**Product**
A four-wheel outdoor mobile robot that carries sensors and customer payloads over rough ground.

**Who needs it and why**
- Research groups and inspection teams who work on farms, building sites and plant grounds.
- They want a ready base with power, computer and sensors, so that they only add their own equipment.

**Goals and targets**
- Payload: 50 kg on the roof.
- Drive power: 2,000 W in total. Speed: at least 2.5 m/s.
- Turns on the spot.
- Climbs an 80% slope, and holds there with the power off.
- Each wheel follows the ground over at least 45 mm of height.
- At least 100 mm clear under the body, standing with the payload.
- Runs 5 hours on one charge.
- A spare battery goes in outdoors without taking off the body cover.
- Charges from a plug, or parked over a floor dock.

**Limits**
- Length 800 mm, width 700 mm, height 850 mm, antennas included.
- Mass without payload: 75 kg.

**Must fit**
- Existing payload plates: six M6 screws in two rows, 190 mm apart, at 120 mm pitch.
- A 2D laser scanner, 60 x 60 x 87 mm, with four M3 threads on a 40 mm square.
- A forward depth camera, and a satellite antenna at least 300 mm above the roof.
- Payload outlets of 5, 12 and 48 V that can't be confused.

**Safety and environment**
- Rain, mud and dust: IP53.
- An emergency stop to ISO 13849, PL d, that halts the robot within 2 m from full speed on level ground.
- One person can push the robot when its drives are off.

**Volume and maker**
- 100 a year.
- A sheet-metal and machining shop. It can take on three dedicated moulds at most, and has nobody for hand laminating.

The designer's answer:

**What slope, payload and turning ask of a wheel**

I plan for 65 kg empty and 115 kg laden, on tyres of 235 mm. An 80% slope is 38.7°. The empty robot pulls back with 65 x 9.81 x 0.625 = 398 N, or 11.7 N m a wheel; laden it is 20.7 N m. The payload's centre will lie 113 mm behind the middle, which moves the laden centre of mass back by 49 mm. A rear wheel then carries 564 x (0.5 + 49 / 458) = 342 N. In a spot turn it can't push harder than it grips: 0.8 x 342 = 274 N, or 32 N m. So each wheel gets 20 N m rated and 50 N m peak. For rough ground I take a blow of 2,100 N on one wheel, six times that load.

**Nothing steers**

To turn about the robot's middle without scrubbing, all four wheels must swivel by about 45°. A tyre 235 high and 138 wide then takes (235 + 138) x 0.707 = 264 mm of width. Two of these in 700 mm leave 172 mm, and the box for the 160 mm battery is 200 mm wide. So the wheels stay straight and the robot skids round. Track and wheelbase are nearly equal, 474 and 458 mm, which limits the scrub. The price is tyre wear and power in turns.

**The motors go into the wheels**

Motors in the body would need chains or shafts out to moving wheels, and the low box is full of battery: 330 x 160 x 80 mm in a space 180 wide and 82 high.

A frameless 76 x 26 mm motor gives 2.2 N m, a ninth of what a wheel needs, so direct drive is out. One planetary stage with a fixed carrier has 12, 51 and 114 teeth: 114 / 12 = 9.5 to 1. That gives 20.9 N m rated and 53 peak. At 243 rpm the wheel runs at 2.99 m/s and takes 20 x 25.5 = 510 W.

At 50 N m each planet passes 50 / 0.0456 / 3 = 365 N. Sun and planets are case-hardened 16MnCr5, the ring 42CrMo4. The case turns on a 90 x 115 bearing inboard and a 20 x 42 one outboard, with the tyre's middle between them, so neither carries an overhung load. Axle, drum and cover are turned 6061. Each motor has a spring-applied brake of 4 N m, 38 N m at the wheel: 3.2 times what the empty robot needs on the slope, and 1.8 times the laden need if all four wheels share it.

**Four arms beside the box**

With rigid axles one wheel lifts on twisted ground, and a quarter of the drive torque goes. A rocking beam keeps contact, but has no spring, so blows reach the payload. I use four trailing and leading arms of 8 mm S355, 160 mm long. They swing 9° down and 12° up, which moves the wheel 23 and 33 mm.

An oil-damped strut with disc springs stands inboard of each arm. As fitted its 365 N acts on a 37 mm lever, and the wheel on 151 mm: 89 N, about what an empty corner weighs above its springs. Polyurethane stops take over from 7° of bump. Slots in a steel plate are the last resort.

The arms pivot in a 21 mm milled 6061 bar on each side. Two 25 mm outriggers join it to the side plate, and three M5 screws to the deck. The wheel's middle stands 137 mm outside that plate, so the blow puts 2,100 x 0.137 = 288 N m on these joints together. Most of it passes through the outriggers, so their inner ends have M10 screws, the outer ends M8.

**Battery box, deck and roof posts**

Two 10 mm side plates, a 2 mm stainless pan and a 5 mm aluminium deck make the box. A blow on both wheels of a side puts an estimated 230 MPa into its side plate. 6061 yields at 240, so these plates are of 7075-T6, which yields at 460, and are anodised against the wet. The battery slides in from behind onto a blind-mate socket, and a small door closes the end. The box is drained, as pack and socket are sealed.

The payload's six M6 threads are the tops of 14 mm posts, which stand in two tiers over the side plates. So the 490 N goes down into the side plates, not through the plastic body.

**A body cover that swells**

The cover has four wheel wells and a wedge nose. Folded sheet would need a seam round each well. A rotational moulding in 5 mm PA6 makes it in one piece from one mould; tyre and tyre core use the other two.

PA6 moves with damp and heat, about 0.55% either way. Its feet therefore run in slots in the deck, and the lids' screws go into rubber well nuts. Roof and hatch are 2 mm stainless sheet. They stand 0.5 mm proud of their seats, so water runs off.

Two filter fans draw in 35 m³/h under the nose. That warms by about 8 K for 90 W of losses.

**Supply, stop and leads**

A 48 V, 15 Ah pack feeds four servo drives, each set to 12 A at most: 48 A behind a 50 A fuse. The payload outlets are M8 sockets with three, four and five poles, so no plug fits another's socket.

The stop button's two contacts go to a safety relay. The drives slow at 0.35 g, and after 1 s torque and brake supply are cut. A selector that springs back lifts the brakes for pushing.

Each motor has two leads that unplug at the hub. They are clipped to the arm, loop beside its pivot and pass a slit grommet in the deck. Two contacts under the belly serve the floor dock.

**How 100 a year are made**

Flat pieces are laser-cut, round ones turned, and only the pivot bar is milled from plate. One arm shape serves all four corners. The mast's foot and head are printed in PA12.

**Building and mending it**

Hub motors are built and tested on the bench, then go onto the arms. Arms and struts make up a side unit, which bolts to the outriggers. Electronics go onto the deck, then the cover comes down over them. Tray and shelf enter through the roof opening. Wheels and battery go on last.

A wheel comes off with six M5 bolts. The main fuses, contactor and safety relay lie under the hatch. The outlets' fuses are on the power board, behind the rear panel. A battery change takes four M4 screws in the door and two M5 under the belly.

**Check against the brief**

The changes called for below aren't in the model yet, and hold up its release.

- Payload 50 kg: at rest each post bears 490 / 6 = 82 N, under 1 MPa. For blows and slopes the posts' joints have to be worked out, then load-tested. The mast's foot and the scanner's bracket stand between the rows of threads, so existing plates may not fit: the buyer must give their outlines, or mast and scanner must move.
- Power 2,000 W and speed 2.99 m/s: met by the motors' ratings, 4 x 500 W, for a short time. At the wheels it takes 2,000 / (48 x 48) = 87% efficiency, and loads the 50 A fuse to 96%: both have to be worked out. The drives' 48 A empties the 15 Ah pack in 19 minutes. I estimate that the motors hold 20 N m for half an hour and 10 N m all day; to be tested.
- Spot turn: met for short turns. Laden, a rear wheel takes up to 32 N m, above the rated 20 but under the peak of 50; how long the windings bear that has to be worked out.
- 80% slope: empty, the torque is there, but the tyres need a friction of at least 0.8, so it is to be tested. Laden, it is missed. The payload grid's centre lies 113 mm behind the middle, so 50 kg moves the centre of mass back by 49 mm. Nose uphill, it would then have to lie under 180 / 0.8 = 225 mm, which a load on a roof at 390 mm rules out. I expect tipping at about 60%. Tail uphill, the lower wheels stand 229 + 49 = 278 mm from the centre of mass, which puts tipping at about 60 x 278 / 180 = 93%. So the laden robot must climb tail first, with someone watching the way, as the camera then looks downhill; nose uphill, the computer, once told of the payload, must halt it at 45% by the inertial unit's tilt, and back it down at a creep; that software is still to be written. Whether tail first will do is a question for the buyer. The two lower wheels need up to 2 x 20.7 = 41 N m each, so tipping and the motors' heat have to be tested.
- Holding with the power off: met in brake torque when empty, within the same limit of grip. Laden, a lower wheel's 41 N m is more than its brake's 38: missed on the full slope, so the brakes must be stronger. A wheel needs 41 / 9.5 = 4.3 N m at its motor; whether a brake of 5 N m fits the hub's room of 58 x 26 mm has to be worked out.
- Wheel travel: 55 mm between the stops, so met in blows. From 7° on the bump stops resist, which leaves slow driving 42 mm at most, and less when empty, as the springs are stiff: missed there. Softer springs and later bump stops must give the 45 mm; both have to be worked out against the laden clearance and the blow of 2,100 N.
- Clearance: met. The pivot bars stand at 125 mm empty and about 114 mm laden; at full bump it is briefly 92 mm. Only the arms, the hubs and their leads beside the wheels hang lower.
- Five hours: not shown even in light duty. 720 Wh / 5 h = 144 W. Computer, router, fans, scanner, safety relay with coils, and lifted brakes take 45 + 10 + 6 + 8 + 9 + 24 = 102 W. That leaves 42 W for losses, the drives' logic and slow, empty driving on firm level ground, which has to be measured. At 300 W it lasts 2.4 hours, so harder work misses the target. That would take 1,500 Wh: about 10 kg more, which reaches the limit of 75 kg, and a bigger box, which passes it; the buyer must say whether light duty is enough.
- Battery change: met, by the door below the cover. Charging: met by the rear panel's socket; for the belly contacts, 127 mm up, the dock isn't in the model yet.
- Size: met, 722 x 621 x 766 mm over bolt heads and antennas. Mass: met, 65 kg.
- Payload threads, scanner, camera and outlets: met. The antenna's base is 354 mm above the roof.
- Stop: met by calculation while the drives' ramp works, 2.99² / (2 x 3.43) = 1.3 m. If the ramp fails, the robot runs 3 m before the torque is cut: missed there, and PL d with it. A safety-rated speed monitor must have the torque cut and the brakes closed within (2 - 1.3) / 2.99 = 0.23 s if the wheels don't slow. Its sensors and wiring have to be worked out, and PL d is then to be validated; whether the laden robot then tips has to be tested.
- Pushing by hand: the brakes lift while the selector is held, with the supply on and the stop button out. The force needed against gears and seals isn't shown, and must be measured. With a flat pack it works only on the charger: missed there. So the robot must shut down while the pack can still lift the brakes; that reserve has to be worked out.
- IP53: to be tested.
- Weak spot: the arms. The blow of 2,100 N acts 87 mm outside an arm and twists it with 2,100 x 0.087 = 183 N m. Beside the pivot, where the arm is 54 x 8 mm, I estimate 175 MPa of shear, and S355 yields at about 205. With both wheels of a side at full bump, I estimate 230 MPa in the side plate, half its yield strength of 460. Fatigue, and the arm's bending and tapped holes, have yet to be worked out; then arms and side plates need a load test.

design.py (build123d, millimetres) builds the pieces and their assembly, and ends with product, the parts list, where each made piece names the folder of its shop programs. Its other words: bodies: what moves as one, the first standing still; joins: how the copies of a body hold; joints: a tree, each at 0 in the pose drawn; stops: copies that meet at the end of a range; loops: pins that close a linkage; couples: gears, screws, belts and cables; rolls: how it runs on the floor; springs: their two ends; cables: drawn only; order: each copy with the way it comes from, and how far; show: about six seconds of the product at work; along: threaded on before the wire is fixed; bends: pressed aside as the other moves; carries: the load of its use; yearly: how many are made in a year; spec: the ratings, loads, sizes and flows of such a product; drives: what moves each axis; tools: tool points with their payload. Part 1 of 4:

FILE: design.py
"""RB-Summit: a four-wheel, skid-steered outdoor robot. x forward, y left, z up."""

from collections import namedtuple
from functools import cache, partial
from math import acos, atan2, cos, degrees, hypot, pi, radians, sin, tan

from build123d import *


# ---------------------------------------------------------------- kinds of feature

# A turned body: from z0 up, steps (diameter, z where it ends, and a taper's last diameter) outside and inside; edge is the chamfer.
Turned = namedtuple("Turned", "z0 outside inside edge", defaults=((), 0.5))
Groove = namedtuple("Groove", "d z0 z1")
# Like holes. Each place lies on the face, with z out of the metal. kind: plain, thread, reamed or bored.
Holes = namedtuple("Holes", "places d depth kind through counterbore countersink pitch spare", defaults=("plain", True, None, None, None, 3))
Grommet = namedtuple("Grommet", "slot plate bore pitch")  # a slit one for two leads, whose plugs pass its slot
Gear = namedtuple("Gear", "teeth shift backlash")
Lid = namedtuple("Lid", "frame corners radius window window_radius screws nut")  # nut: its hole in the shell, and its head

PITCH = {3: 0.5, 4: 0.7, 5: 0.8, 6: 1.0, 8: 1.25, 10: 1.5}
CLEARANCE = {3: 3.4, 4: 4.5, 5: 5.5, 6: 6.6, 8: 9.0}
COUNTERSINK = {5: 11.2, 6: 13.4}  # ISO 10642
FLIP = Rot(180, 0, 0)
BASE = (Align.CENTER, Align.CENTER, Align.MIN)
HANG = (Align.CENTER, Align.CENTER, Align.MAX)


def polar(radius, angle):
    return radius * cos(radians(angle)), radius * sin(radians(angle))


def circle_of(count, pcd, start=0):
    return [polar(pcd / 2, start + k * 360 / count) for k in range(count)]


def both_x(points):
    return [(s * x, y) for x, y in points for s in ((1, -1) if x else (1,))]


def both_y(points):
    return [(x, s * y) for x, y in points for s in ((1, -1) if y else (1,))]


def closed_x(half):
    """An outline from its +x half."""
    return [*half, *((-x, y) for x, y in reversed(half))]


def closed_y(half):
    """An outline from its +y half."""
    return [*((x, -y) for x, y in half), *reversed(half)]


def above(points, z):
    return [Pos(x, y, z) for x, y in points]


def below(points, z):
    return [Pos(x, y, z) * FLIP for x, y in points]


def facing(origin, way):
    return Plane(origin, z_dir=way).location


def clear(places, size, depth, **more):
    return Holes(places, CLEARANCE[size], depth, **more)


def tapped(places, size, depth, through=False, pitch=None, **more):
    return Holes(places, size, depth, "thread", through, pitch=pitch or PITCH[size], **more)


def drilled_depth(holes):
    """A blind thread is drilled some spare pitches deeper, a blind reamed hole 1.5 mm."""
    return holes.depth + (0 if holes.through else {"thread": holes.spare * (holes.pitch or 0), "reamed": 1.5}.get(holes.kind, 0))


def core_d(holes):
    """The stock drill that goes before the tap or the reamer."""
    return round(holes.d - {"thread": holes.pitch, "reamed": 0.2, "bored": 0.4}.get(holes.kind, 0) + 0.001, 1)


# ---------------------------------------------------------------- axes

WHEEL_X, WHEEL_Y, TYRE_R = 229, 237, 117.5
PIVOT_X, PIVOT_Z = 78, 170.5
DROOP, BUMP = 9, 12  # degrees that an arm swings down and up
CORNERS = {"front left": (1, 1), "front right": (1, -1), "rear left": (-1, 1), "rear right": (-1, -1)}
WHEEL_TURN = {"front left": -5, "front right": -7, "rear left": 0, "rear right": 13}
TREAD_TURN = {"front left": 6, "front right": 3, "rear left": 0, "rear right": 3}

# ---------------------------------------------------------------- chassis

BELLY_Z, BELLY_X, BOX_Y, BOX_LEAN = 131, 198, 100, 30
PAN_T, PAN_BEND_R, SIDE_T = 2, 2, 10
DECK_Z, DECK_T = 215, 5
FLOOR_Z = DECK_Z + DECK_T
SIDE_Z = BELLY_Z + PAN_T
SIDE_X = BELLY_X - PAN_T * tan(radians(45 - BOX_LEAN / 2))
SIDE_Y = BOX_Y - SIDE_T / 2
DECK_OUTLINE = closed_y([(-314, 113), (-110, 113), (-110, 182), (110, 182), (110, 110), (304, 110)])
DECK_SCREWS_X = (-200, -140, -25, 25, 140, 200)
PAN_SCREWS_X = (-150, 0, 150)
PAN_SCREWS_Z = (150, 190)
OUTRIGGER_X, BAR_BOLT_Z, OUTRIGGER_SPIGOT = 48, 202, 14
OUTRIGGERS = both_x([(OUTRIGGER_X, BAR_BOLT_Z)])
STRUT_TOP, STRUT_EAR, STRUT_Y, STAY_D = (95, 204), (281, 146), 134, 16


def on_slope(way, z):
    """A place on a side plate's leaning end."""
    x = SIDE_X + (z - SIDE_Z) * tan(radians(BOX_LEAN))
    return facing((way * x, z, SIDE_T / 2), (way * cos(radians(BOX_LEAN)), -sin(radians(BOX_LEAN)), 0))


SIDE_DECK_HOLES = tapped([facing((x, DECK_Z, SIDE_T / 2), (0, 1, 0)) for x in DECK_SCREWS_X], 5, 12.5)
SIDE_PAN_HOLES = tapped([facing((x, SIDE_Z, SIDE_T / 2), (0, -1, 0)) for x in PAN_SCREWS_X]
                        + [on_slope(way, z) for way in (1, -1) for z in PAN_SCREWS_Z], 4, 9.5)
SIDE_BAR_HOLES = Holes(above(OUTRIGGERS, SIDE_T), OUTRIGGER_SPIGOT, SIDE_T, "reamed", countersink=OUTRIGGER_SPIGOT + 1)
SIDE_STAY_HOLES = Holes(below(both_x([STRUT_TOP]), 0), STAY_D, SIDE_T, "reamed", countersink=STAY_D + 1)
PAN_REAR_X = 1.5 - SIDE_X  # the gap to the battery door drains the box's rear end
DOOR = Plane((-SIDE_X, 0, SIDE_Z), x_dir=(0, -1, 0), z_dir=(-cos(radians(BOX_LEAN)), 0, -sin(radians(BOX_LEAN)))).location
DOOR_SCREWS = both_x([(SIDE_Y, (z - SIDE_Z) / cos(radians(BOX_LEAN))) for z in PAN_SCREWS_Z])

PILLARS = both_y([(x, SIDE_Y) for x in (-233, -113, 7)])
PILLAR_D, PILLAR_L = 14, 78
PILLAR_SHIM = 1.5  # chosen from 0 to 3 once the shell is on, to bring the roof frame level with the moulded seat
PILLAR = Turned(0, [(PILLAR_D, PILLAR_L)])
PILLAR_HOLES = tapped([Pos(0, 0, PILLAR_L), FLIP], 6, 14)
PILLAR_BAR_HOLE = Holes([facing((PILLAR_D / 2, 0, PILLAR_L / 2), (1, 0, 0))], 5, PILLAR_D)  # for a tommy bar
# Tray and shelf leave the four drives open from above: plugs, screws and the drives themselves pass the roof and hatch openings
TRAY_Z, TRAY_T = FLOOR_Z + PILLAR_L, 4
TRAY_OUTLINE, TRAY_PILLARS = closed_y([(-250, 105), (-103, 105), (-103, 85), (-135, 85)]), PILLARS[:4]
SHELF, SHELF_PILLARS = (62, 280), PILLARS[4:]
FRAME_Z, FRAME_T = TRAY_Z + TRAY_T + PILLAR_SHIM + PILLAR_L, 6
FRAME_OUTLINE = closed_y([(-262, 107), (21, 107), (21, 83), (-101, 83)])  # leads the mast's moment into the pillars

CONTACTS = both_y([(180, 52)])  # charging contacts
CONTACT_HOLE, CONTACT_SEAT = 9.3, 1.5
DRAINS, DRAIN_D = both_y([(185, 77)]), 6  # the battery box is drained, not sealed
CONTACT_BUSH = Turned(-CONTACT_SEAT, [(24, 0), (8.8, 1.8)], [(6.2, 1.8)], 0.3)
CONTACT = Turned(-2.5, [(18, 0), (6, 18)])
CONTACT_THREAD = (3, 18)

# ---------------------------------------------------------------- suspension

BAR_Y, BAR_T, BAR_X = 161, 21, 105
BAR_LOBE_R, BAR_BRIDGE_Z, BAR_BRIDGE_R = BAR_X - PIVOT_X, 186, 12
PIVOTS = both_x([(PIVOT_X, PIVOT_Z)])
BUSH_BORE, BUSH_D, BUSH_L, BUSH_FLANGE_D, BUSH_FLANGE_T = 25, 28, 11.5, 35, 1.5  # flanged wrapped bush, ISO 3547
THRUST_D, THRUST_BORE, THRUST_T = 32, 13, 3
CAP_T, CAP_BORE = 8, 28
CAP_SCREWS = circle_of(4, 44, 45)
CAP = Turned(0, [(54, CAP_T)], [(BUSH_FLANGE_D + 1, 2), (THRUST_D + 1, 5.2), (CAP_BORE, CAP_T)])  # shields the thrust face
CAP_HOLES = clear(above(CAP_SCREWS, CAP_T), 4, CAP_T, counterbore=(8, 4.4))
BAR_BUSH_HOLES = Holes(above(PIVOTS, BAR_T) + below(PIVOTS, 0), BUSH_D, BAR_T, countersink=BUSH_D + 2)
STOP_SCREWS = both_x([(19, BAR_BOLT_Z)])
BAR_SCREWS_X = (-75, 0, 75)
EYE_BORE, EYE_D, EYE_W = 12, 20, 10
EYE_SEAT, EYE_FLANGE_T = 14, 1  # each strut eye runs in two flanged polymer bushes, which need no grease and bear wet and dirt
SPIGOT_L = 3  # of the outriggers and the upper strut posts in the bar
# Behind the stop plate each arm's stop post swings between two buffers in the bar, so that the slot's ends are only the last resort:
# a rubber one under the bridge for droop, a polyurethane one on a ledge for bump, from 7 degrees on
BUFFER_X, BUMP_STOP_X = 27, 28
BUFFER, BUMP_STOP, BUMP_SPIGOT = (20, 13, 8), (20, 10, 9), 8  # across, high, stud or spigot
STEM_W, STEM_R, LEDGE_X, LEDGE_Z, LEDGE_R = 16, 5.5, 38, (125, 134), 7
LEDGE_ROOT_R = BUMP_STOP_X - BUMP_STOP[0] / 2 - STEM_W / 2  # each ledge sweeps into the stem from its bump stop's edge
BAR_CAP_HOLES = tapped(above([(x + u, z + v) for x, z in PIVOTS for u, v in CAP_SCREWS], BAR_T), 4, 10)
BAR_BOLT_HOLES = clear(above(OUTRIGGERS, BAR_T), 8, BAR_T, counterbore=(15, 11), countersink=17)
BAR_OUTRIGGER_SEATS = Holes(below(OUTRIGGERS, 0), OUTRIGGER_SPIGOT, SPIGOT_L + 0.2, "bored", False)
BAR_STOP_HOLES = tapped(above(STOP_SCREWS, BAR_T), 5, 13.5)
BAR_STRUT_HOLES = tapped(below(both_x([STRUT_TOP]), 0), 8, 16, spare=2)
BAR_POST_SEATS = Holes(BAR_STRUT_HOLES.places, EYE_BORE, SPIGOT_L + 0.2, "bored", False)
BAR_DECK_HOLES = tapped([facing((x, DECK_Z, BAR_T / 2), (0, 1, 0)) for x in BAR_SCREWS_X], 5, 12.5)
BRIDGE_H = DECK_Z - BAR_BRIDGE_Z
BAR_BUFFER_HOLES = tapped([facing((x, DECK_Z, BAR_T / 2), (0, 1, 0)) for x in (BUFFER_X, -BUFFER_X)], 5, BRIDGE_H, True,
                          counterbore=(6, BRIDGE_H - BUFFER[2] - 2))  # tapped from above, where the deck covers them
BAR_LEDGE_HOLES = Holes([facing((x, LEDGE_Z[0], BAR_T / 2), (0, -1, 0)) for x in (BUMP_STOP_X, -BUMP_STOP_X)], BUMP_SPIGOT, LEDGE_Z[1] - LEDGE_Z[0])
# An outrigger's inner shoulder passes the wheels' overhung load into the side plate, so that end has the larger screw,
# whose thread starts behind the thin spigot
OUTRIGGER_D, OUTRIGGER_L = 25, BAR_Y - BOX_Y
OUTRIGGER = Turned(0.5 - SIDE_T, [(OUTRIGGER_SPIGOT - 0.03, 0), (OUTRIGGER_D, OUTRIGGER_L), (OUTRIGGER_SPIGOT - 0.1, OUTRIGGER_L + SPIGOT_L)])
OUTRIGGER_OUTER_HOLE = tapped([Pos(0, 0, OUTRIGGER_L + SPIGOT_L)], 8, 20)
OUTRIGGER_INNER_HOLE = tapped([Pos(0, 0, OUTRIGGER.z0) * FLIP], 10, 30, counterbore=(10.5, -OUTRIGGER.z0))

ARM_Y, ARM_T = 146, 8
HUB_Y = ARM_Y + ARM_T
ARM_HUB = (WHEEL_X - PIVOT_X, TYRE_R - PIVOT_Z)
ARM_EAR = (STRUT_EAR[0] - PIVOT_X, STRUT_EAR[1] - PIVOT_Z)
TAIL_R, TAIL_ANGLE = 57.5, 12
ARM_TAIL = polar(TAIL_R, 180 + TAIL_ANGLE)
ARM_PIVOT_R, ARM_HUB_R, ARM_EAR_R = 24, 46, 11
ARM_TAIL_R = (20, 18)  # at the pivot and at the stop post, which twists the tail in full bump
HUB_TURN, HUB_PILOT, HUB_PCD = 15, 54, 74
ARM_PIN_HOLE = Holes([Pos(0, 0, ARM_T)], 20, ARM_T, "reamed")
ARM_HUB_HOLES = clear(above([(ARM_HUB[0] + u, ARM_HUB[1] + v) for u, v in circle_of(6, HUB_PCD, HUB_TURN)], ARM_T), 6, ARM_T)
EAR_THREAD = (10, 1)
ARM_EAR_HOLE = tapped(above([ARM_EAR], ARM_T), EAR_THREAD[0], ARM_T, True, EAR_THREAD[1])
ARM_TAIL_HOLE = Holes(above([ARM_TAIL], ARM_T), 14, ARM_T, "reamed")
CLIP_AT, CLIP_TURN, CLIP, CLIP_PITCH, CLIP_SCREWS = (50, -22), -20, (12, 36, 12), 9, both_y([(0, 13.5)])  # holds the motor's two leads
ARM_CLIP_HOLES = tapped([Pos(*CLIP_AT) * Rot(0, 0, CLIP_TURN) * place for place in above(CLIP_SCREWS, ARM_T)], 4, ARM_T, True)

# Along the pivot pin and the hub, z runs outward from the arm's outer face.
END_PLAY = 0.3
COLLAR_Z = BAR_Y - BUSH_FLANGE_T - END_PLAY / 2 - HUB_Y
THRUST_Z = COLLAR_Z + BAR_T + 2 * BUSH_FLANGE_T + END_PLAY
PIVOT_NUT_Z = THRUST_Z + THRUST_T
ARM_THREAD, NUT_THREAD = (16, 1.5), (12, 1.25)
PIVOT_PIN = Turned(-20.5, [(ARM_THREAD[0], -7.5), (ARM_PIN_HOLE.d - 0.03, 0), (42, COLLAR_Z), (BUSH_BORE - 0.04, THRUST_Z),
                           (THRUST_BORE - 0.1, PIVOT_NUT_Z - 2), (NUT_THREAD[0], PIVOT_NUT_Z + 7.35)], (), 0.8)
PIN_RELIEFS = [Groove(13.7, -10.5, -7.5), Groove(10, PIVOT_NUT_Z - 2, PIVOT_NUT_Z)]
PIN_FLATS = (36, 1, COLLAR_Z)  # across, from, to
PIN_CENTRE = 6  # the cone in its outer end
THRUST_WASHER = Turned(0, [(THRUST_D, THRUST_T)], [(THRUST_BORE, THRUST_T)], 0.3)

STOP_T, STOP_PIN = 4, 8  # the pin is a shoulder screw, ISO 7379
STOP_SLOT, STOP_SHOULDER, STOP_THREAD_L = STOP_PIN + 1, 10, 11
STOP_OUTLINE = closed_x([(41.5, 125), (41.5, 187), (27, 187), (27, 214)])
STOP_GAP = BAR_Y + BAR_T - HUB_Y
STOP_HEAD_Z, STOP_POST_END, POST_D, POST_FLATS = STOP_GAP + STOP_T + 0.5, STOP_GAP - 1, 22, 19
STOP_COLLAR, STOP_POST_D = 6, 16
STOP_POST = Turned(-18, [(NUT_THREAD[0], 0.5 - ARM_T), (ARM_TAIL_HOLE.d - 0.03, 0), (POST_D, STOP_COLLAR), (STOP_POST_D, STOP_POST_END)])
STOP_POST_RELIEF, STOP_POST_FLATS = Groove(10, -2 - ARM_T, 0.5 - ARM_T), (POST_FLATS, 1, STOP_COLLAR)
STOP_POST_HOLE = tapped([Pos(0, 0, STOP_POST_END)], 6, 17, counterbore=(STOP_PIN, STOP_POST_END - STOP_HEAD_Z + STOP_SHOULDER))

# The strut's upper eye is in double shear: one screw from inside the battery box draws stay and post against the bar.
# Along the posts z runs inward, from the bar and from the arm
EYE_ROOM, JOURNAL_D, POST_BORE = EYE_W + 2 * EYE_FLANGE_T + 0.2, EYE_BORE - 0.08, 8.4  # the journals take 0.025 of nickel a side
UPPER_EYE_Z, LOWER_EYE_Z = (y - STRUT_Y - EYE_ROOM / 2 for y in (BAR_Y, ARM_Y))
UPPER_POST_END, STAY_END, LOWER_POST_END = UPPER_EYE_Z + EYE_ROOM + SPIGOT_L, BAR_Y - SIDE_Y, LOWER_EYE_Z + EYE_ROOM
UPPER_POST = Turned(-SPIGOT_L, [(EYE_BORE + 0.04, 0), (20, 5), (STAY_D, UPPER_EYE_Z), (JOURNAL_D, UPPER_POST_END)], [(POST_BORE, UPPER_POST_END)], 0.3)
STAY = Turned(UPPER_EYE_Z + EYE_ROOM, [(STAY_D - 0.1, STAY_END)], [(POST_BORE, STAY_END)], 0.3)
STAY_SOCKET = Holes([Pos(0, 0, STAY.z0) * FLIP], EYE_BORE, SPIGOT_L, through=False, countersink=EYE_BORE + 2 * STAY.edge)
LOWER_POST = Turned(0.2 - ARM_T, [(EAR_THREAD[0], 0), (POST_D, LOWER_EYE_Z), (JOURNAL_D, LOWER_POST_END)], (), 0.3)
LOWER_POST_RELIEF, LOWER_POST_FLATS = Groove(8.5, -1.5, 0), (POST_FLATS, 1, LOWER_EYE_Z)
LOWER_POST_HOLE = tapped([Pos(0, 0, LOWER_POST_END)], 6, 12, spare=2)

# A stack of disc springs in the strut's tube carries the robot, and is pressed to 67 % of its cone at most. A light helper spring keeps
# it seated in droop; a sleeve stops the helper at 90 N, a quarter of the empty load, so the robot rides on the discs alone
#   arm, degrees    -9     -1.3   0      4      7      9      11     12
#   strut, N        35     90     365    1220   1800   2160   2510   2670
#   bump stop, N    0      0      0      0      20     950    3000   4800
#   wheel, N        9      22     89     290    420    810    1560   2160     empty, each wheel carries 87; with 50 kg on the roof a rear one 270
STRUT_L = hypot(STRUT_EAR[0] - STRUT_TOP[0], STRUT_EAR[1] - STRUT_TOP[1])
STRUT_TUBE, STRUT_ROD, STRUT_TUBE_L, PISTON_L = 22, 8, 120, 10
STACK_AT, STACK_L, STACK_FREE, STACK_D, STACK_BORE = 16, 71, 80, 18, 8.2

# ---------------------------------------------------------------- hub motor

MODULE, PRESSURE_ANGLE = 0.8, 20
SUN, PLANET, RING = Gear(12, 0.4, 0.04), Gear(51, -0.4, 0.04), Gear(114, -0.4, -0.08)
PLANET_R = MODULE * (SUN.teeth + PLANET.teeth) / 2
PLANETS = circle_of(3, 2 * PLANET_R)
MAIN_BEARING, OUTER_BEARING = (90, 115, 13), (20, 42, 12)  # 6818, 6004
TAIL_BEARING, NOSE_BEARING, PLANET_BEARING = (10, 22, 6), (12, 28, 8), (10, 30, 9)  # 6900, 6001, 6200
# The 6004 locates the wheel, and the 6818 floats on the axle. A wave spring preloads the rotor's two bearings.
# The gears run in 35 g of lithium EP grease, NLGI 0, which goes in by a port in the end cover and fills two fifths of their room.
# A lip seal between drum and stator housing shuts that room; another closes the drum inboard.
PRESS, SHAFT_PRESS, SLIP = 0.015, 0.005, 0.02  # of an outer ring (N6), of an inner ring (k5), and the play of a ring that slides
DRUM_SHRINK, MAIN_SLIP = 0.09, 0.08  # the drum grips the 6818 up to 85 C, and the axle lets it float up to 95 C; the drives keep the hub under 75 C
MAIN_FLOAT, HOUSING_Z, PILOT_Z, BRAKE_Z, HALL_Z = 0.5, 31, 35, 15, 44
MAIN_Z = HOUSING_Z - MAIN_FLOAT - MAIN_BEARING[2]
DRUM_GROOVE, LIP_SEAL = Groove(118, MAIN_Z - 1.5, MAIN_Z), (100, 115, 9)  # for the 6818's retaining ring; DIN 3760
SEAL_Z = DRUM_GROOVE.z0 - LIP_SEAL[2]
ROTOR_Z, STATOR_Z, STACK_Z = (48.5, 86), (51, 92), (58.5, 84.5)
WALL_Z, GEAR_Z, CARRIER_Z = (94, 106), (107, 117), (118, 126)
GEAR_SEAL, GEAR_SEAL_Z = (80, 100, 10), 90  # DIN 3760
OUTER_Z, COVER_Z, WHEEL_Z = 129, 143, (16, 150)
TAIL_Z, NOSE_Z = BRAKE_Z - TAIL_BEARING[2], WALL_Z[0] + 1
SHAFT_END, WAVE_SPRING = NOSE_Z + NOSE_BEARING[2], (22, NOSE_BEARING[1] + SLIP + 0.04, 1)
STATOR_D, STATOR_BORE, ROTOR_D, ROTOR_BORE, ROTOR_POLES = 76, 49, 48, 38, 10
CASE_D, CASE_BORE = 122, 102

TIE_PCD, CASE_SCREWS, WHEEL_PCD = 83, circle_of(8, 113, 22.5), 82
# Two long dowels lead the stator housing from 30 mm before home, before the stator meets the magnets at 27.5, and onto the stator's socket.
GUIDES, GUIDE, GUIDE_SUNK = [polar(TIE_PCD / 2, angle) for angle in (15, 180)], (3, 40), 10
LEAD_ANGLES, LEAD_R, LEAD_SLOT = (-30, 30), (18, 32), (8, 30)  # phase and thermistor leads, sensor and brake leads
HUB_SOCKET_THREAD, ELBOW_THREAD = (12, 1.5), (12, 1)  # each lead ends in a sealed socket in the axle, and an elbow plug is screwed onto it
WINDING_R, WINDING_SOCKET, WINDING_PLUG, WINDING_EAR = 33.3, (6.5, 16, 12), (4, 13, 6.5), (22, 3)  # the ears' angle and thickness
WINDING_SCREWS = both_y([polar(WINDING_R, WINDING_EAR[0])])
PHASE_SIDE = Rot(0, 0, LEAD_ANGLES[0])
BRAKE_D, BRAKE_H, BRAKE_BORE, BRAKE_FLAT = 58, 26, 12, 5.5
BRAKE_SCREWS, HALL_SCREWS = circle_of(3, 50), circle_of(3, 50, 60)

AXLE = Turned(-ARM_T, [(HUB_PILOT - 0.05, 0), (102, 3), (113, SEAL_Z - 1), (LIP_SEAL[0], MAIN_Z - 3.5), (LIP_SEAL[0], MAIN_Z - MAIN_FLOAT, 96),
                       (MAIN_BEARING[0] - MAIN_SLIP, HOUSING_Z), (STATOR_D - 0.04, PILOT_Z)],
              [(0, TAIL_Z - 2), (19, TAIL_Z), (TAIL_BEARING[1] - PRESS, BRAKE_Z), (BRAKE_D + 0.1, PILOT_Z)])
AXLE_ARM_HOLES = tapped(below(circle_of(6, HUB_PCD), 0), 6, 13.5)
AXLE_TIE_HOLES = clear(below(circle_of(6, TIE_PCD, 30), 0), 4, HOUSING_Z, counterbore=(8, 4.5))
AXLE_LEAD_HOLES = tapped(below([polar(LEAD_R[0], a) for a in LEAD_ANGLES], -ARM_T), HUB_SOCKET_THREAD[0], 11.5, pitch=HUB_SOCKET_THREAD[1])
AXLE_SOCKET_HOLES = tapped([PHASE_SIDE * place for place in above(WINDING_SCREWS, PILOT_Z)], 3, 8)
AXLE_BRAKE_HOLES = tapped(above(BRAKE_SCREWS, BRAKE_Z), 3, 8.5)
AXLE_GUIDE_HOLES = Holes(above(GUIDES, HOUSING_Z), GUIDE[0], GUIDE_SUNK, "reamed", False)

HOUSING_D = MAIN_BEARING[0] - 0.3  # the drum goes on last: its bearing slides over the closed and tested motor
HOUSING = Turned(HOUSING_Z, [(HOUSING_D, GEAR_SEAL_Z - 1), (GEAR_SEAL[0], WALL_Z[1] - 3), (GEAR_SEAL[0], WALL_Z[1], GEAR_SEAL[0] - 3)],
                 [(STATOR_D, STACK_Z[1]), (74, WALL_Z[0]), (NOSE_BEARING[1] + SLIP, SHAFT_END + WAVE_SPRING[2]), (24, WALL_Z[1])])
HOUSING_TIE_HOLES = tapped(below(circle_of(6, TIE_PCD, 30), HOUSING_Z), 4, 10)
HOUSING_GUIDE_HOLES = Holes(below(GUIDES, HOUSING_Z), GUIDE[0] + 0.1, GUIDE[1] - GUIDE_SUNK + 1, through=False)
KEY_Z, KEY_DEPTH = 62, 1.2  # a dowel through the wall runs in the stator's groove, and so times its teeth to the Hall sensors
HOUSING_KEY_HOLE = Holes([facing((HOUSING_D / 2, 0, KEY_Z), (1, 0, 0))], 3, 8, "reamed")
PIN_SEAT = 3
HOUSING_PIN_SEATS = Holes(above(PLANETS, WALL_Z[1]), PLANET_BEARING[0], PIN_SEAT, "bored", False)
HOUSING_PIN_HOLES = tapped(above(PLANETS, WALL_Z[1]), 5, WALL_Z[1] - WALL_Z[0], True)

NECK_D, SHANK_D, SHANK_L, CROSS_PIN_Z, CROSS_PIN = 16, 7, 18, 92, (3, 14)
ROTOR_SHAFT = Turned(TAIL_Z, [(TAIL_BEARING[0] - SLIP, BRAKE_Z), (BRAKE_BORE - 0.04, BRAKE_Z + BRAKE_H), (NECK_D, ROTOR_Z[0]),
                              (ROTOR_BORE - 0.05, ROTOR_Z[1]), (41, ROTOR_Z[1] + 3), (NECK_D, NOSE_Z), (NOSE_BEARING[0] + SHAFT_PRESS, SHAFT_END)])
SHAFT_SUN_HOLE = Holes([Pos(0, 0, SHAFT_END)], SHANK_D, SHANK_L + 1, "reamed", False)
SHAFT_PIN_HOLE, SUN_PIN_HOLE = (Holes([facing((d / 2, 0, CROSS_PIN_Z), (1, 0, 0))], CROSS_PIN[0], d) for d in (NECK_D, SHANK_D))
SHAFT_FLAT_Z = (BRAKE_Z - 0.5, BRAKE_Z + BRAKE_H)


def tip_d(gear):
    return MODULE * (gear.teeth + 2 + 2 * gear.shift)


SUN_Z = (GEAR_Z[0] - 0.5, GEAR_Z[1] + 0.5)
SUN_BLANK = Turned(SHAFT_END - SHANK_L, [(SHANK_D - 0.025, SHAFT_END), (8, SUN_Z[0]), (tip_d(SUN), SUN_Z[1])], (), 0.3)
PLANET_BEARING_Z = GEAR_Z[1] - PLANET_BEARING[2]
PLANET_BLANK = Turned(GEAR_Z[0], [(tip_d(PLANET), GEAR_Z[1])], [(26, PLANET_BEARING_Z), (PLANET_BEARING[1] - PRESS, GEAR_Z[1])], 0.3)
PIN_END = CARRIER_Z[0] + PIN_SEAT - 0.3
PLANET_PIN = Turned(WALL_Z[1] - PIN_SEAT + 0.3, [(PLANET_BEARING[0] - 0.02, WALL_Z[1]), (14, PLANET_BEARING_Z), (PLANET_BEARING[0] - 0.02, PIN_END)],
                    [(CLEARANCE[5], PIN_END)], 0.3)
STUB_END = OUTER_Z + OUTER_BEARING[2] - 0.2
CARRIER_RIM = (82, CARRIER_Z[0] + PIN_SEAT + 1.5)  # leaves a pin's diameter of metal outside each seat
CARRIER = Turned(CARRIER_Z[0], [CARRIER_RIM, (68, CARRIER_Z[1]), (26, OUTER_Z), (OUTER_BEARING[0] - SLIP, STUB_END)])
CARRIER_PIN_SEATS = Holes(below(PLANETS, CARRIER_Z[0]), PLANET_BEARING[0], PIN_SEAT, "bored", False)
CARRIER_PIN_HOLES = clear(above(PLANETS, CARRIER_Z[1]), 5, CARRIER_Z[1] - CARRIER_Z[0], countersink=COUNTERSINK[5])
CARRIER_STUB_HOLE = tapped([Pos(0, 0, STUB_END)], 8, 13)

SPIGOT, RING_BORE, ORING = 6, 95, (99, 1.5)
RING_TIP_D = MODULE * (RING.teeth - 2 + 2 * RING.shift)
RING_BLANK = Turned(GEAR_Z[0] - SPIGOT, [(CASE_BORE - 0.05, GEAR_Z[0]), (CASE_D, GEAR_Z[1]), (CASE_BORE - 0.05, GEAR_Z[1] + SPIGOT)],
                    [(RING_BORE, GEAR_Z[0]), (RING_TIP_D, GEAR_Z[1]), (RING_BORE, GEAR_Z[1] + SPIGOT)], 0.4)
ORING_Z = (GEAR_Z[0] - SPIGOT / 2, GEAR_Z[1] + SPIGOT / 2)
RING_GROOVES = [Groove(99.6, z - 1, z + 1) for z in ORING_Z]
RING_HOLES = clear(above(CASE_SCREWS, GEAR_Z[1]), 4, GEAR_Z[1] - GEAR_Z[0])
DRUM = Turned(4, [(CASE_D, GEAR_Z[0])], [(MAIN_BEARING[1] - DRUM_SHRINK, HOUSING_Z - MAIN_FLOAT), (111, GEAR_SEAL_Z - 2), (GEAR_SEAL[1] - 4, GEAR_SEAL_Z),
                                         (GEAR_SEAL[1], GEAR_SEAL_Z + GEAR_SEAL[2] + 0.5), (CASE_BORE, GEAR_Z[0])], 0.8)
DRUM_HOLES = tapped(above(CASE_SCREWS, GEAR_Z[0]), 4, 9.5)
WHEEL_PILOT, NOSE_END = 52, WHEEL_Z[1] - 0.5
END_COVER = Turned(GEAR_Z[1], [(CASE_D, OUTER_Z), (100, COVER_Z), (WHEEL_PILOT - 0.1, NOSE_END - 2), (WHEEL_PILOT - 0.1, NOSE_END, WHEEL_PILOT - 4.1)],
                   [(CASE_BORE, GEAR_Z[1] + SPIGOT + 0.5), (71, OUTER_Z - 2), (37, OUTER_Z), (OUTER_BEARING[1] - PRESS, NOSE_END)], 0.8)
COVER_GROOVE = Groove(44.5, OUTER_Z + OUTER_BEARING[2], OUTER_Z + OUTER_BEARING[2] + 1.85)  # DIN 472
COVER_CASE_HOLES = clear(above(CASE_SCREWS, OUTER_Z), 4, OUTER_Z - GEAR_Z[1])
WHEEL_BOLTS, HUB_SCREWS, BEAD_SCREWS = circle_of(6, WHEEL_PCD, 30), circle_of(3, WHEEL_PCD), circle_of(6, 134)
COVER_WHEEL_HOLES = tapped(above(WHEEL_BOLTS, COVER_Z), 5, 11.5)
COVER_GREASE_PORT = tapped(above([polar(42, 60)], COVER_Z), 5, COVER_Z - END_COVER.inside[0][1], True, countersink=COUNTERSINK[5])

BOARD_T, HALL_D, HALL_BORE, HALL_GAP, HALL_NOTCH = 1.6, 74, 26, 3, (15, 18)
HALL_SENSOR_R, HALL_PLUG_R = 21, 33
CODE_RING_D, CODE_RING_Z, READ_GAP, READ_HEAD, READ_ANGLE = 25, HALL_Z - 2.4, 0.5, (7, 10, 2.4), 120  # the encoder: 4096 counts a rotor turn

# ---------------------------------------------------------------- wheel

DISC_D, DISC_T, BEAD_RING_T, RIM_D, RIM_BORE = 160, 3, 2, 154, 123  # the rim slides over the case, which leads it to the pilot
WHEEL_HUB = Turned(COVER_Z, [(100, WHEEL_Z[1])], [(WHEEL_PILOT, WHEEL_Z[1])])
HUB_BOLT_HOLES = clear(above(WHEEL_BOLTS, WHEEL_Z[1]), 5, WHEEL_Z[1] - COVER_Z)
HUB_SCREW_HOLES = tapped(above(HUB_SCREWS, WHEEL_Z[1]), 4, WHEEL_Z[1] - COVER_Z, True)
# Cover and bead ring squeeze the tyre's two beads from 6 to 5 against the rim's shoulders: 3.5 kN on each holds 250 N m
BEAD_D, BEAD_T, BEAD_SEAT, RIM_WALL, RIM_END = 142, 6, 5, 2.5, 10
RIM = Turned(WHEEL_Z[0], [(BEAD_D, WHEEL_Z[0] + BEAD_SEAT), (RIM_D, WHEEL_Z[1] - BEAD_SEAT), (BEAD_D, WHEEL_Z[1])], [(RIM_BORE, WHEEL_Z[1])], 0.8)
RIM_RECESS = Groove(RIM_D - 2 * RIM_WALL, WHEEL_Z[0] + RIM_END, WHEEL_Z[1] - RIM_END)
RIM_OUTER_HOLES = tapped(above(BEAD_SCREWS, WHEEL_Z[1]), 4, RIM_END, True)
RIM_INNER_HOLES = tapped(below(BEAD_SCREWS, WHEEL_Z[0]), 4, RIM_END, True)
BEAD_Z = (WHEEL_Z[1] - WHEEL_Z[0]) / 2
TYRE_WALL, CORE_SHOULDER = 3, 98.5
CARCASS_R, CARCASS_SHOULDER, SHOULDER_R, SIDEWALL_Z = 109.5, 100.5, 16, 69
LUGS, LUG_END_R, LUG_END_Z, LUG_ROOT_R, LUG_DEPTH, LUG_DRAFT = 14, 109, 62, 92, 27, 25
LUG = [(-13, 70), (-9.5, 70), (16, 1), (13.5, -10), (10.5, -10), (7, 0)]  # along the tread, across it

# ---------------------------------------------------------------- shell and lids

SHELL_WALL, SHELL_EDGE = 5, 7
REAR_X, NOSE_X, SHELL_Y, ROOF_Z = -325, 324, 192, 389
BROW_X, BROW_ANGLE, BROW_R = 68, 15, 60
CHEEK_X, CHEEK_ANGLE, CHEEK_R = 115, 17.5, 40
CHIN_Z, CHIN_ANGLE, CHIN_R = 275, 13, 120
REAR_CORNER_R, SHOULDER_BLEND, NOSE_BLEND = 45, 20, 12
FRONT_WELL_X, FRONT_WELL_Z, FRONT_WELL_RAKE, FRONT_WELL_R = 126, 303, 34, 34
FRONT_WELL_Y, FRONT_WELL_LEAN, FRONT_WELL_BLEND = 116, 6, 30
REAR_WELL_AT, REAR_WELL_R = (-238, 175), 130
REAR_WELL_Y, REAR_WELL_LEAN, REAR_WELL_BLEND = 118, 22, 30
LID_T, INSERT_HOLE = 2, {4: 5.6, 5: 6.4}  # for heat-set inserts, whose knurls are 0.7 larger
SEAT_DEPTH, SEAT_PLAY, SEAT_R = 3.5, 2.5, 1  # roof and hatch lie in sunk seats, whose rims hold them with the screws out; they stand 0.5 proud, and shed rain
GUTTER_W, GUTTER_SUNK, GUTTER_FALL = 5, 0.5, 3  # a gutter at each rear corner drains the roof's seat
GASKET_T, GASKET_GAP = 3, 2  # the nuts' heads hold the foam at a third of squeeze
# The shell is brought to room moisture before it is routed. Damp and heat then move it 0.55 % either way, 1.25 at the roof's corners:
# the lids' holes give 0.5 of that, and the closed rubber well nuts that take their screws give the rest
INSERT, WELL_NUT, LID_HOLE = (INSERT_HOLE[4], 8), (9, 12), 5
SILL_SLOT = (10, 5)  # in the deck, pointing at its middle: the shell may shrink and swell
LID_FACE, SHELL_Z = GASKET_GAP + LID_T, FLOOR_Z + GASKET_GAP
SILL = Lid(Pos(0, 0, SHELL_Z) * FLIP, closed_y([(-307, 110), (-110, 110), (-110, 143), (110, 143), (110, 110), (304, 110)]), 6,
           closed_y([(-300, 86), (-250, 86), (-250, 104), (-104, 104), (-104, 123), (104, 123), (104, 104), (212, 104), (228, 88), (298, 88)]), 8,
           both_y([(-264, 98), (0, 133), (258, 99)]), INSERT)  # where the shell stands on the deck
ROOF = Lid(Pos(0, 0, ROOF_Z - SEAT_DEPTH), closed_y([(-296, 162), (60, 162)]), 12, closed_y([(-277, 143), (41, 143)]), 10,
           both_y([(-286, 152), (-118, 152), (50, 152), (-286, 0), (50, 0)]), WELL_NUT)
HATCH = Lid(Pos(BROW_X, 0, ROOF_Z) * Rot(0, BROW_ANGLE, 0) * Pos(0, 0, -SEAT_DEPTH), closed_y([(10, 162), (48, 162), (239, 104)]), 12,
            closed_y([(28, 144), (46, 144), (221, 91)]), 10, both_y([(19, 152), (19, 0), (229, 95)]), WELL_NUT)
PANEL = Lid(Plane((REAR_X, 0, 0), x_dir=(0, -1, 0), z_dir=(-1, 0, 0)).location, closed_x([(114, 240), (143, 370)]), 8,
            closed_x([(109, 258), (130, 354)]), 5, both_x([(132, 362), (0, 362), (106, 249), (0, 249)]), WELL_NUT)
PANEL_DRAW = 120  # so far its leads let the rear panel come back, for the power board's fuses
BADGE, BADGE_AT = (218, 48, 0.5), (-21, 316)
TAPE_T, TAPE_INSET = 1.2, 1  # double-sided acrylic foam under each badge, which lets the shell swell and shrink behind it
CAMERA_Z, CAMERA, CAMERA_LENSES = 289, (160, 33, 30), (-40, 9, 34)
CAMERA_PINHOLES = [(-62, 0), (62, 0), (-28, 8)]
CAMERA_GASKET_W, CAMERA_GASKET_SUNK = 5, 1.5
CAMERA_SCREWS, CAMERA_FOOT, CAMERA_HEAD = both_y([(272, 13)]), (262, 44), (72, 274, 304)  # foot's rear edge, width; head's width, bottom, top
CAMERA_PITCH, CAMERA_LEAD = 52, 14
BRACKET_T, BRACKET_R = 2, 2

# Rear panel fittings: across the panel as seen from behind, and height.
STOP_AT, SELECTOR_AT, RESTART_AT, ROCKER_AT = (0, 338), (-17, 272), (15, 272), (75, 276)
OUTLETS_AT, OUTLET_POLES = {48: (-90, 272), 12: (-71, 272), 5: (-52, 272)}, {48: 3, 12: 4, 5: 5}  # by volts; M8, IEC 61076-2-104: no plug fits another's socket
WHIPS_AT, SPARES_AT, STUBS_AT = both_x([(44, 343)]), both_x([(80, 343)]), both_x([(116, 342)])
USB_AT, VIDEO_AT, COUPLER_PITCH = both_x([(37, 315), (37, 294)]), (0, 305), 27
NETWORK_AT, CHARGE_AT = (-87, 313), (87, 313)
SOCKET_SCREWS = both_y(both_x([(12, 12)]))
STOP_THREAD, CONTROL_THREAD, STUB_THREAD, OUTLET_THREAD, AERIAL_THREAD, SOCKET_D = 22, 16, 12, 10, 8, 22
ROCKER_HOLE, USB_HOLE, VIDEO_HOLE = (30, 22), (15, 8), (16, 7)
WHIP_REACH, WHIP_TOP = 27, 512

# ---------------------------------------------------------------- mast and scanner

TOP_Z = ROOF_Z - SEAT_DEPTH + LID_FACE
MAST_X, MAST_D, MAST_WALL, MAST_L, MAST_BORE = -235, 25, 1.5, 340, 12
FOOT_D, FOOT_T, COLLAR_D, FOOT_H, MAST_SEAT, MAST_SOCKET = 72, 13, 42, 35, 4, MAST_D + 0.5
MAST_SPIGOT = 16  # lines the holes that the aerial lead passes
FOOT_SCREWS, FOOT_BOLT_Z, COLLAR_BEVEL = circle_of(4, 48, 45), 23, 5
MAST_RING, FOOT_RING, RING_SQUEEZE, MAST_RING_Z = (MAST_D, 3), (60, 2.5), 0.22, 30.5  # O-rings on the tube, under the ground plane and under the foot
HEAD_W, HEAD_T, HEAD_COLLAR, HEAD_SEAT, HEAD_BOLT_Z = 57, 10, 24, 2, -14
HEAD_Z = TOP_Z + MAST_SEAT + MAST_L - HEAD_SEAT
# In each socket six crush ribs grip the tube. A bolt from behind crosses collar and tube, draws the brass insert onto its flange,
# and with 800 N closes the collar by what the print scatters
RIB_D, RIB_GRIP, BOLT_SEAT_X, INSERT_SEAT_X, COLLAR_INSERT = 2, 0.08, -19.5, 20, (8.5, 1, 5.5)  # the insert's flange across and thick, its shank
TUBE_BOLT_HOLES = Holes([facing((MAST_D / 2, 0, z), (1, 0, 0)) for z in (FOOT_BOLT_Z - MAST_SEAT, MAST_L - HEAD_SEAT + HEAD_BOLT_Z)], 5.2, MAST_D)
# The tube's lower end and lower cross hole pass the foot's O-ring, which is wetted with silicone grease:
# the end has a lead-in to ISO 3601-2 with both edges rounded, and the hole is countersunk on both sides
MAST_LEAD_IN, MAST_LEAD_ANGLE, MAST_LEAD_R = 2.5, 20, (0.3, 2)  # radii at the nose, and where the cone meets the tube
MAST_LEAD_DROP = MAST_LEAD_IN * tan(radians(MAST_LEAD_ANGLE))
TUBE_HOLE_MOUTHS = Holes([Rot(0, 0, turn) * TUBE_BOLT_HOLES.places[0] for turn in (0, 180)], TUBE_BOLT_HOLES.d, 2 * MAST_WALL, countersink=6.4)
ANTENNA_SCREWS, PLANE_D, PLANE_T = circle_of(4, 56, 45), 96, 2
SCANNER_SCREWS, SCANNER_LEAD_X, ROOF_GROMMET = both_y(both_x([(20, 20)])), -33, Grommet((38, 14), LID_T, 4.5, 24)
SCANNER_LEADS = both_y([(SCANNER_LEAD_X, ROOF_GROMMET.pitch / 2)])
SHADE_T, SHADE_R = 3, 3
SHADE_X, SHADE_W, SHADE_H = (-47, 35, 25), 80, 97  # back, front of the base, front of the shade
SHADE_WINDOW_X, SHADE_WINDOW_Z, SHADE_WINDOW_W, SHADE_WINDOW_R = -24, 16, 42, 8  # round the grommet and through the bend
SHADE_WAIST, SHADE_WAIST_Z, SHADE_WAIST_SLOPE = 52, (32, 88), 8

# ---------------------------------------------------------------- electrics

BATTERY, BATTERY_SCREWS = (330, 160, 80), both_y([(-140, 60)])  # it slides in from behind, onto its socket
BATTERY_SOCKET, BATTERY_SOCKET_SCREWS, GUIDE_PINS = (29, 66, 45), both_y([(0, 20)]), [(24, 25), (-24, 25)]
BATTERY_SOCKET_AT = ((BATTERY[0] + BATTERY_SOCKET[0]) / 2, 0)
DRIVE_AT, DRIVE, DRIVE_SCREWS = (82, 45), (100, 70, 30), both_y(both_x([(45, 28)]))
INLET_AT, DECK_GROMMET = (73, 112), Grommet((28, 18), DECK_T, 7.5, 11)  # of each motor's two leads
BATTERY_GLANDS = {"plus": (187, -23), "charge": (187, 0), "minus": (187, 23)}
FUSE_AT, FUSE_SCREWS = (181, -77), both_x([(37, 0)])  # under the hatch, like the contactor and the safety relay
CONTACTOR_AT, CONTACTOR_SCREWS = (156, 0), both_y([(0, 26)])
RELAY_AT, RELAY_SCREWS = (184, -50), both_x([(43, 0)])

PRECHARGE_AT, PRECHARGE_SCREWS = (158, 62), both_y([(0, 21)])
BLOCK_SCREWS = both_y([(0, 40)])
CONVERTER_AT, CHOPPER_AT, BRICK_SCREWS = (-173, 43), (-173, -43), both_y(both_x([(25, 36)]))
# Two fans draw 35 m3/h up through the deck under the nose, and it leaves under the tail: 90 W warm it by 8 K.
FANS_AT, VENTS_AT, VENT_HOLE = both_y([(266, 55)]), both_y([(-273, 38)]), 50
FAN, FAN_SCREWS, FAN_H, MAT_T = (60, 60), both_y(both_x([(25, 25)])), 30, 4
VENT_FLANGE, VENT_H, VENT_BARB = (53, 1.5), 8, 0.5  # the outlet filters snap in from below, behind the battery door
BOARD_AT, BOARD, BOARD_GAP, PLUG_H = (-252, 0), (76, 160), 18, 12
BOARD_SCREWS = both_y(both_x([(33, 75), (33, 0)]))
# The power board's two-pole plugs: place and volts. Each voltage has a family of plugs of its own, with this pitch.
BOARD_PLUGS = {"outlet 48 V": (-31, 62, 48), "outlet 12 V": (-31, 47, 12), "outlet 5 V": (-31, 32, 5), "scanner": (-31, -20, 12), "supply": (-31, -58, 48),
               "converter": (31, 58, 48), "drive logic": (31, 40, 48), "safety": (31, -20, 12)}
PLUG_PITCH = {48: 5.08, 12: 3.81, 5: 2.5}
COMPUTER_AT, COMPUTER, COMPUTER_SCREWS = (-191, 0), (160, 112, 50), both_y(both_x([(50, 37.5)]))  # it lies across the tray, its ports to the sides
ROUTER_AT, ROUTER, ROUTER_SCREWS = (0, -26), (60, 115, 36), both_y(both_x([(20, 45)]))
IMU_AT, IMU, IMU_SCREWS = (0, 122), (36, 34, 12), both_x([(12, 0)])
RECEIVER_AT, RECEIVER, RECEIVER_SCREWS = (0, 60), (60, 44, 20), both_x([(20, 0)])
TAP_AT, TAP, TAP_SCREWS = (0, -126), (30, 14, 14), both_x([(10, 0)])  # the scanner's power socket
DRIVES = {corner: Pos(sx * DRIVE_AT[0], sy * DRIVE_AT[1], FLOOR_Z) * Rot(0, 0, 90 - 90 * sy) for corner, (sx, sy) in CORNERS.items()}


def about(at, points):
    return [(at[0] + x, at[1] + y) for x, y in points]


DECK_SIDE_HOLES = clear(above(both_y([(x, SIDE_Y) for x in DECK_SCREWS_X]), DECK_T), 5, DECK_T)
DECK_BAR_HOLES = clear(above(both_y([(x, BAR_Y + BAR_T / 2) for x in BAR_SCREWS_X]), DECK_T), 5, DECK_T, countersink=COUNTERSINK[5])
DECK_PILLAR_HOLES = clear(below(PILLARS, 0), 6, DECK_T, countersink=COUNTERSINK[6])
INLETS = both_y(both_x([INLET_AT]))
DECK_GLAND_HOLES = tapped(above(BATTERY_GLANDS.values(), DECK_T), 12, DECK_T, True, 1.5)
DECK_UNIT_SCREWS = [*(p for at in both_y(both_x([DRIVE_AT])) for p in about(at, DRIVE_SCREWS)), *about(FUSE_AT, FUSE_SCREWS),
                    *about(CONTACTOR_AT, CONTACTOR_SCREWS), *about(RELAY_AT, RELAY_SCREWS), *about(PRECHARGE_AT, PRECHARGE_SCREWS), *BLOCK_SCREWS,
                    *about(CONVERTER_AT, BRICK_SCREWS), *about(CHOPPER_AT, BRICK_SCREWS)]
DECK_FAN_SCREWS = [p for at in FANS_AT for p in about(at, FAN_SCREWS)]
DECK_UNIT_HOLES = tapped(above(DECK_UNIT_SCREWS + DECK_FAN_SCREWS + CAMERA_SCREWS, DECK_T), 4, DECK_T, True)
DECK_BOARD_HOLES = tapped(above(about(BOARD_AT, BOARD_SCREWS), DECK_T), 3, DECK_T, True)
TRAY_M4, SHELF_M4 = about(COMPUTER_AT, [(y, x) for x, y in COMPUTER_SCREWS]), about(ROUTER_AT, ROUTER_SCREWS)
SHELF_M3 = about(IMU_AT, IMU_SCREWS) + about(RECEIVER_AT, RECEIVER_SCREWS) + about(TAP_AT, TAP_SCREWS)
PAN_UNIT_SCREWS = about(BATTERY_SOCKET_AT, BATTERY_SOCKET_SCREWS)


# ================================================================ features


def corners_of(turned):
    """The half section of a turned body, as (radius, z), with its square outer edges chamfered."""
    def stairs(steps):
        starts = [turned.z0, *(step[1] for step in steps)]
        return list(dict.fromkeys(point for (d, z, *taper), start in zip(steps, starts) for point in ((d / 2, start), ([d, *taper][-1] / 2, z))))

    sharp = stairs(turned.outside) + stairs(turned.inside or [(0, turned.outside[-1][1])])[::-1]
    points = []
    for k, here in enumerate(sharp):
        a, b, c = Vector(sharp[k - 1]), Vector(here), Vector(sharp[(k + 1) % len(sharp)])
        if here[0] and (b - a).normalized().cross((c - b).normalized()).Z > 0.99:
            size = min(turned.edge, 0.4 * (b - a).length, 0.4 * (c - b).length)
            points += [tuple(b + (end - b).normalized() * size)[:2] for end in (a, c)]
        else:
            points.append(here)
    return points


def section(turned):
    with BuildSketch(Plane.XZ) as sketch:
        Polygon(*corners_of(turned), align=None)
    return sketch.sketch


def groove_section(groove, inside=False):
    with BuildSketch(Plane.XZ) as sketch:
        with Locations((0 if inside else groove.d / 2, groove.z0)):
            Rectangle(groove.d / 2 if inside else 20, groove.z1 - groove.z0, align=Align.MIN)
    return sketch.sketch


def drill(*patterns):
    """Cuts hole patterns into the piece that is being built."""
    for holes in patterns:
        with Locations(*holes.places):
            Cylinder(holes.d / 2, holes.depth, align=HANG, mode=Mode.SUBTRACT)
            if drilled_depth(holes) > holes.depth:
                Cylinder(core_d(holes) / 2, drilled_depth(holes), align=HANG, mode=Mode.SUBTRACT)
            if holes.counterbore:
                Cylinder(holes.counterbore[0] / 2, holes.counterbore[1], align=HANG, mode=Mode.SUBTRACT)
            if holes.countersink:
                Cone(0, holes.countersink / 2, holes.countersink / 2, align=HANG, mode=Mode.SUBTRACT)


def cut_flats(across, z0, z1):
    """Cuts two spanner flats into the piece that is being built."""
    with Locations(*above(both_x([(across / 2 + 5, 0)]), z0)):
        Box(10, 40, z1 - z0, align=BASE, mode=Mode.SUBTRACT)


def punch(points, d):
    """Cuts round holes into the sketch that is being drawn."""
    with Locations(*points):
        Circle(d / 2, mode=Mode.SUBTRACT)


def rounded(corners, radius):
    area = sum(a[0] * b[1] - a[1] * b[0] for a, b in zip(corners, corners[1:] + corners[:1]))
    with BuildSketch() as sketch:
        Polygon(*(corners if area > 0 else corners[::-1]), align=None)
        fillet(sketch.vertices(), radius)
    return sketch.sketch


def link(a, radius_a, b, radius_b):
    """Two circles and the tangents between them."""
    way = degrees(atan2(b[1] - a[1], b[0] - a[0]))
    spread = degrees(acos((radius_a - radius_b) / hypot(b[0] - a[0], b[1] - a[1])))
    touch = lambda centre, radius, angle: Vector(centre) + Vector(polar(radius, way + angle))
    with BuildSketch() as sketch:
        with BuildLine():
            near = ThreePointArc(touch(a, radius_a, spread), touch(a, radius_a, 180), touch(a, radius_a, -spread))
            far = ThreePointArc(touch(b, radius_b, -spread), touch(b, radius_b, 0), touch(b, radius_b, spread))
            Line(near @ 1, far @ 0)
            Line(far @ 1, near @ 0)
        make_face()
    return sketch.sketch


def half_tooth(gear, radius):
    """Half the angle of an involute tooth at that radius."""
    alpha = radians(PRESSURE_ANGLE)
    beta = acos(min(MODULE * gear.teeth / 2 * cos(alpha) / radius, 1))
    at_pitch = (pi / 2 + 2 * gear.shift * tan(alpha) - gear.backlash / MODULE) / gear.teeth
    return degrees(at_pitch + tan(alpha) - alpha - tan(beta) + beta)


def gear_outline(gear):
    tip = tip_d(gear) / 2
    root = tip - 2.25 * MODULE
    foot = max(root, MODULE * gear.teeth / 2 * cos(radians(PRESSURE_ANGLE)))
    radii = (foot, (foot + tip) / 2, tip)
    step = 360 / gear.teeth
    edges = []
    for k in range(gear.teeth):
        rise, fall, after = ([polar(r, turn * step + side * half_tooth(gear, r)) for r in (root, *radii)] for turn, side in ((k, -1), (k, 1), (k + 1, -1)))
        edges += [Edge.make_three_point_arc(*rise[1:]), Edge.make_three_point_arc(rise[-1], polar(tip, k * step), fall[-1]),
                  Edge.make_three_point_arc(*fall[:0:-1]), Edge.make_line(fall[0], after[0])]
        if foot > root:
            edges += [Edge.make_line(*rise[:2]), Edge.make_line(*fall[:2])]
    return Face(Wire(edges))


def ring_gaps():
    """The outline that the broach leaves in the ring gear."""
    tip = RING_TIP_D / 2
    radii = (tip - 0.1, tip + 1.125 * MODULE, tip + 2.25 * MODULE)
    return [polar(r, k * 360 / RING.teeth + side * half_tooth(RING, r)) for k in range(RING.teeth) for side in (-1, 1) for r in radii[::-side]]


def make_turned(turned, *patterns):
    """A piece that is one revolve and its holes."""
    with BuildPart() as piece:
        revolve(section(turned), Axis.Z)
        drill(*patterns)
    return piece.part


# ================================================================ chassis


def make_side_plate():
    top_x = SIDE_X + (DECK_Z - SIDE_Z) * tan(radians(BOX_LEAN))
    with BuildPart() as piece:
        with BuildSketch() as plate:
            Polygon(*closed_x([(SIDE_X, SIDE_Z), (top_x, DECK_Z)]), align=None)
            fillet(plate.vertices().group_by(Axis.Y)[0], 5)
            fillet(plate.vertices().group_by(Axis.Y)[-1], 2)
        extrude(amount=SIDE_T)
        drill(SIDE_DECK_HOLES, SIDE_PAN_HOLES, SIDE_BAR_HOLES, SIDE_STAY_HOLES)
    return piece.part


PAN_END_L = (DECK_Z - 0.5 - SIDE_Z) / cos(radians(BOX_LEAN))  # along the inside of a leaning end


def make_belly_pan():
    inside = Vector(SIDE_X, SIDE_Z) + Vector(polar(PAN_END_L, 90 - BOX_LEAN))
    outside = inside + Vector(polar(PAN_T, -BOX_LEAN))
    with BuildPart() as piece:
        with BuildSketch(Plane.XZ) as profile:
            Polygon((PAN_REAR_X, BELLY_Z), (BELLY_X, BELLY_Z), tuple(outside)[:2], tuple(inside)[:2], (SIDE_X, SIDE_Z), (PAN_REAR_X, SIDE_Z), align=None)
            fillet(profile.vertices().filter_by(lambda v: abs(v.X - BELLY_X) < 0.01), PAN_BEND_R + PAN_T)
            fillet(profile.vertices().filter_by(lambda v: abs(v.Y - SIDE_Z) < 0.01 and abs(v.X - SIDE_X) < 0.01), PAN_BEND_R)
        extrude(amount=BOX_Y, both=True)
        drill(clear(pan_screws(), 4, PAN_T), clear(below(BATTERY_SCREWS + PAN_UNIT_SCREWS, BELLY_Z), 5, PAN_T),
              Holes(below(CONTACTS, BELLY_Z), CONTACT_HOLE, PAN_T), Holes(below(DRAINS, BELLY_Z), DRAIN_D, PAN_T))
    return piece.part


def make_battery_door():
    with BuildPart() as piece:
        with BuildSketch():
            add(rounded(closed_x([(BOX_Y, -1), (BOX_Y, PAN_END_L)]), 2))
            punch(DOOR_SCREWS, CLEARANCE[4])
        extrude(amount=PAN_T)
    return piece.part


def side_frame(side, y):
    """On that side of the robot, y from the middle: x along it, y up, z outward."""
    return Plane((0, side * y, 0), x_dir=(-side, 0, 0), z_dir=(0, side, 0)).location


def pan_screws():
    screws = [side_frame(side, BOX_Y - SIDE_T) * hole * Pos(0, 0, PAN_T) for side in (1, -1) for hole in SIDE_PAN_HOLES.places]
    return [screw for screw in screws if screw.position.X > PAN_REAR_X]


def make_deck():
    with BuildPart() as piece:
        with BuildSketch():
            add(rounded(DECK_OUTLINE, 6))
            punch(FANS_AT + VENTS_AT, VENT_HOLE)
            with Locations(*INLETS):
                SlotOverall(*DECK_GROMMET.slot, mode=Mode.SUBTRACT)
            with Locations(*[Pos(x, y) * Rot(0, 0, degrees(atan2(y, x))) for x, y in SILL.screws]):
                SlotOverall(*SILL_SLOT, mode=Mode.SUBTRACT)
        extrude(amount=DECK_T)
        drill(DECK_SIDE_HOLES, DECK_BAR_HOLES, DECK_PILLAR_HOLES, DECK_GLAND_HOLES, DECK_UNIT_HOLES, DECK_BOARD_HOLES)
    return piece.part


def make_pillar():
    return make_turned(PILLAR, PILLAR_HOLES, PILLAR_BAR_HOLE)


def make_tray():
    with BuildPart() as piece:
        with BuildSketch():
            add(rounded(TRAY_OUTLINE, 6))
            punch(TRAY_PILLARS, CLEARANCE[6])
            punch(TRAY_M4, CLEARANCE[4])
        extrude(amount=TRAY_T)
    return piece.part
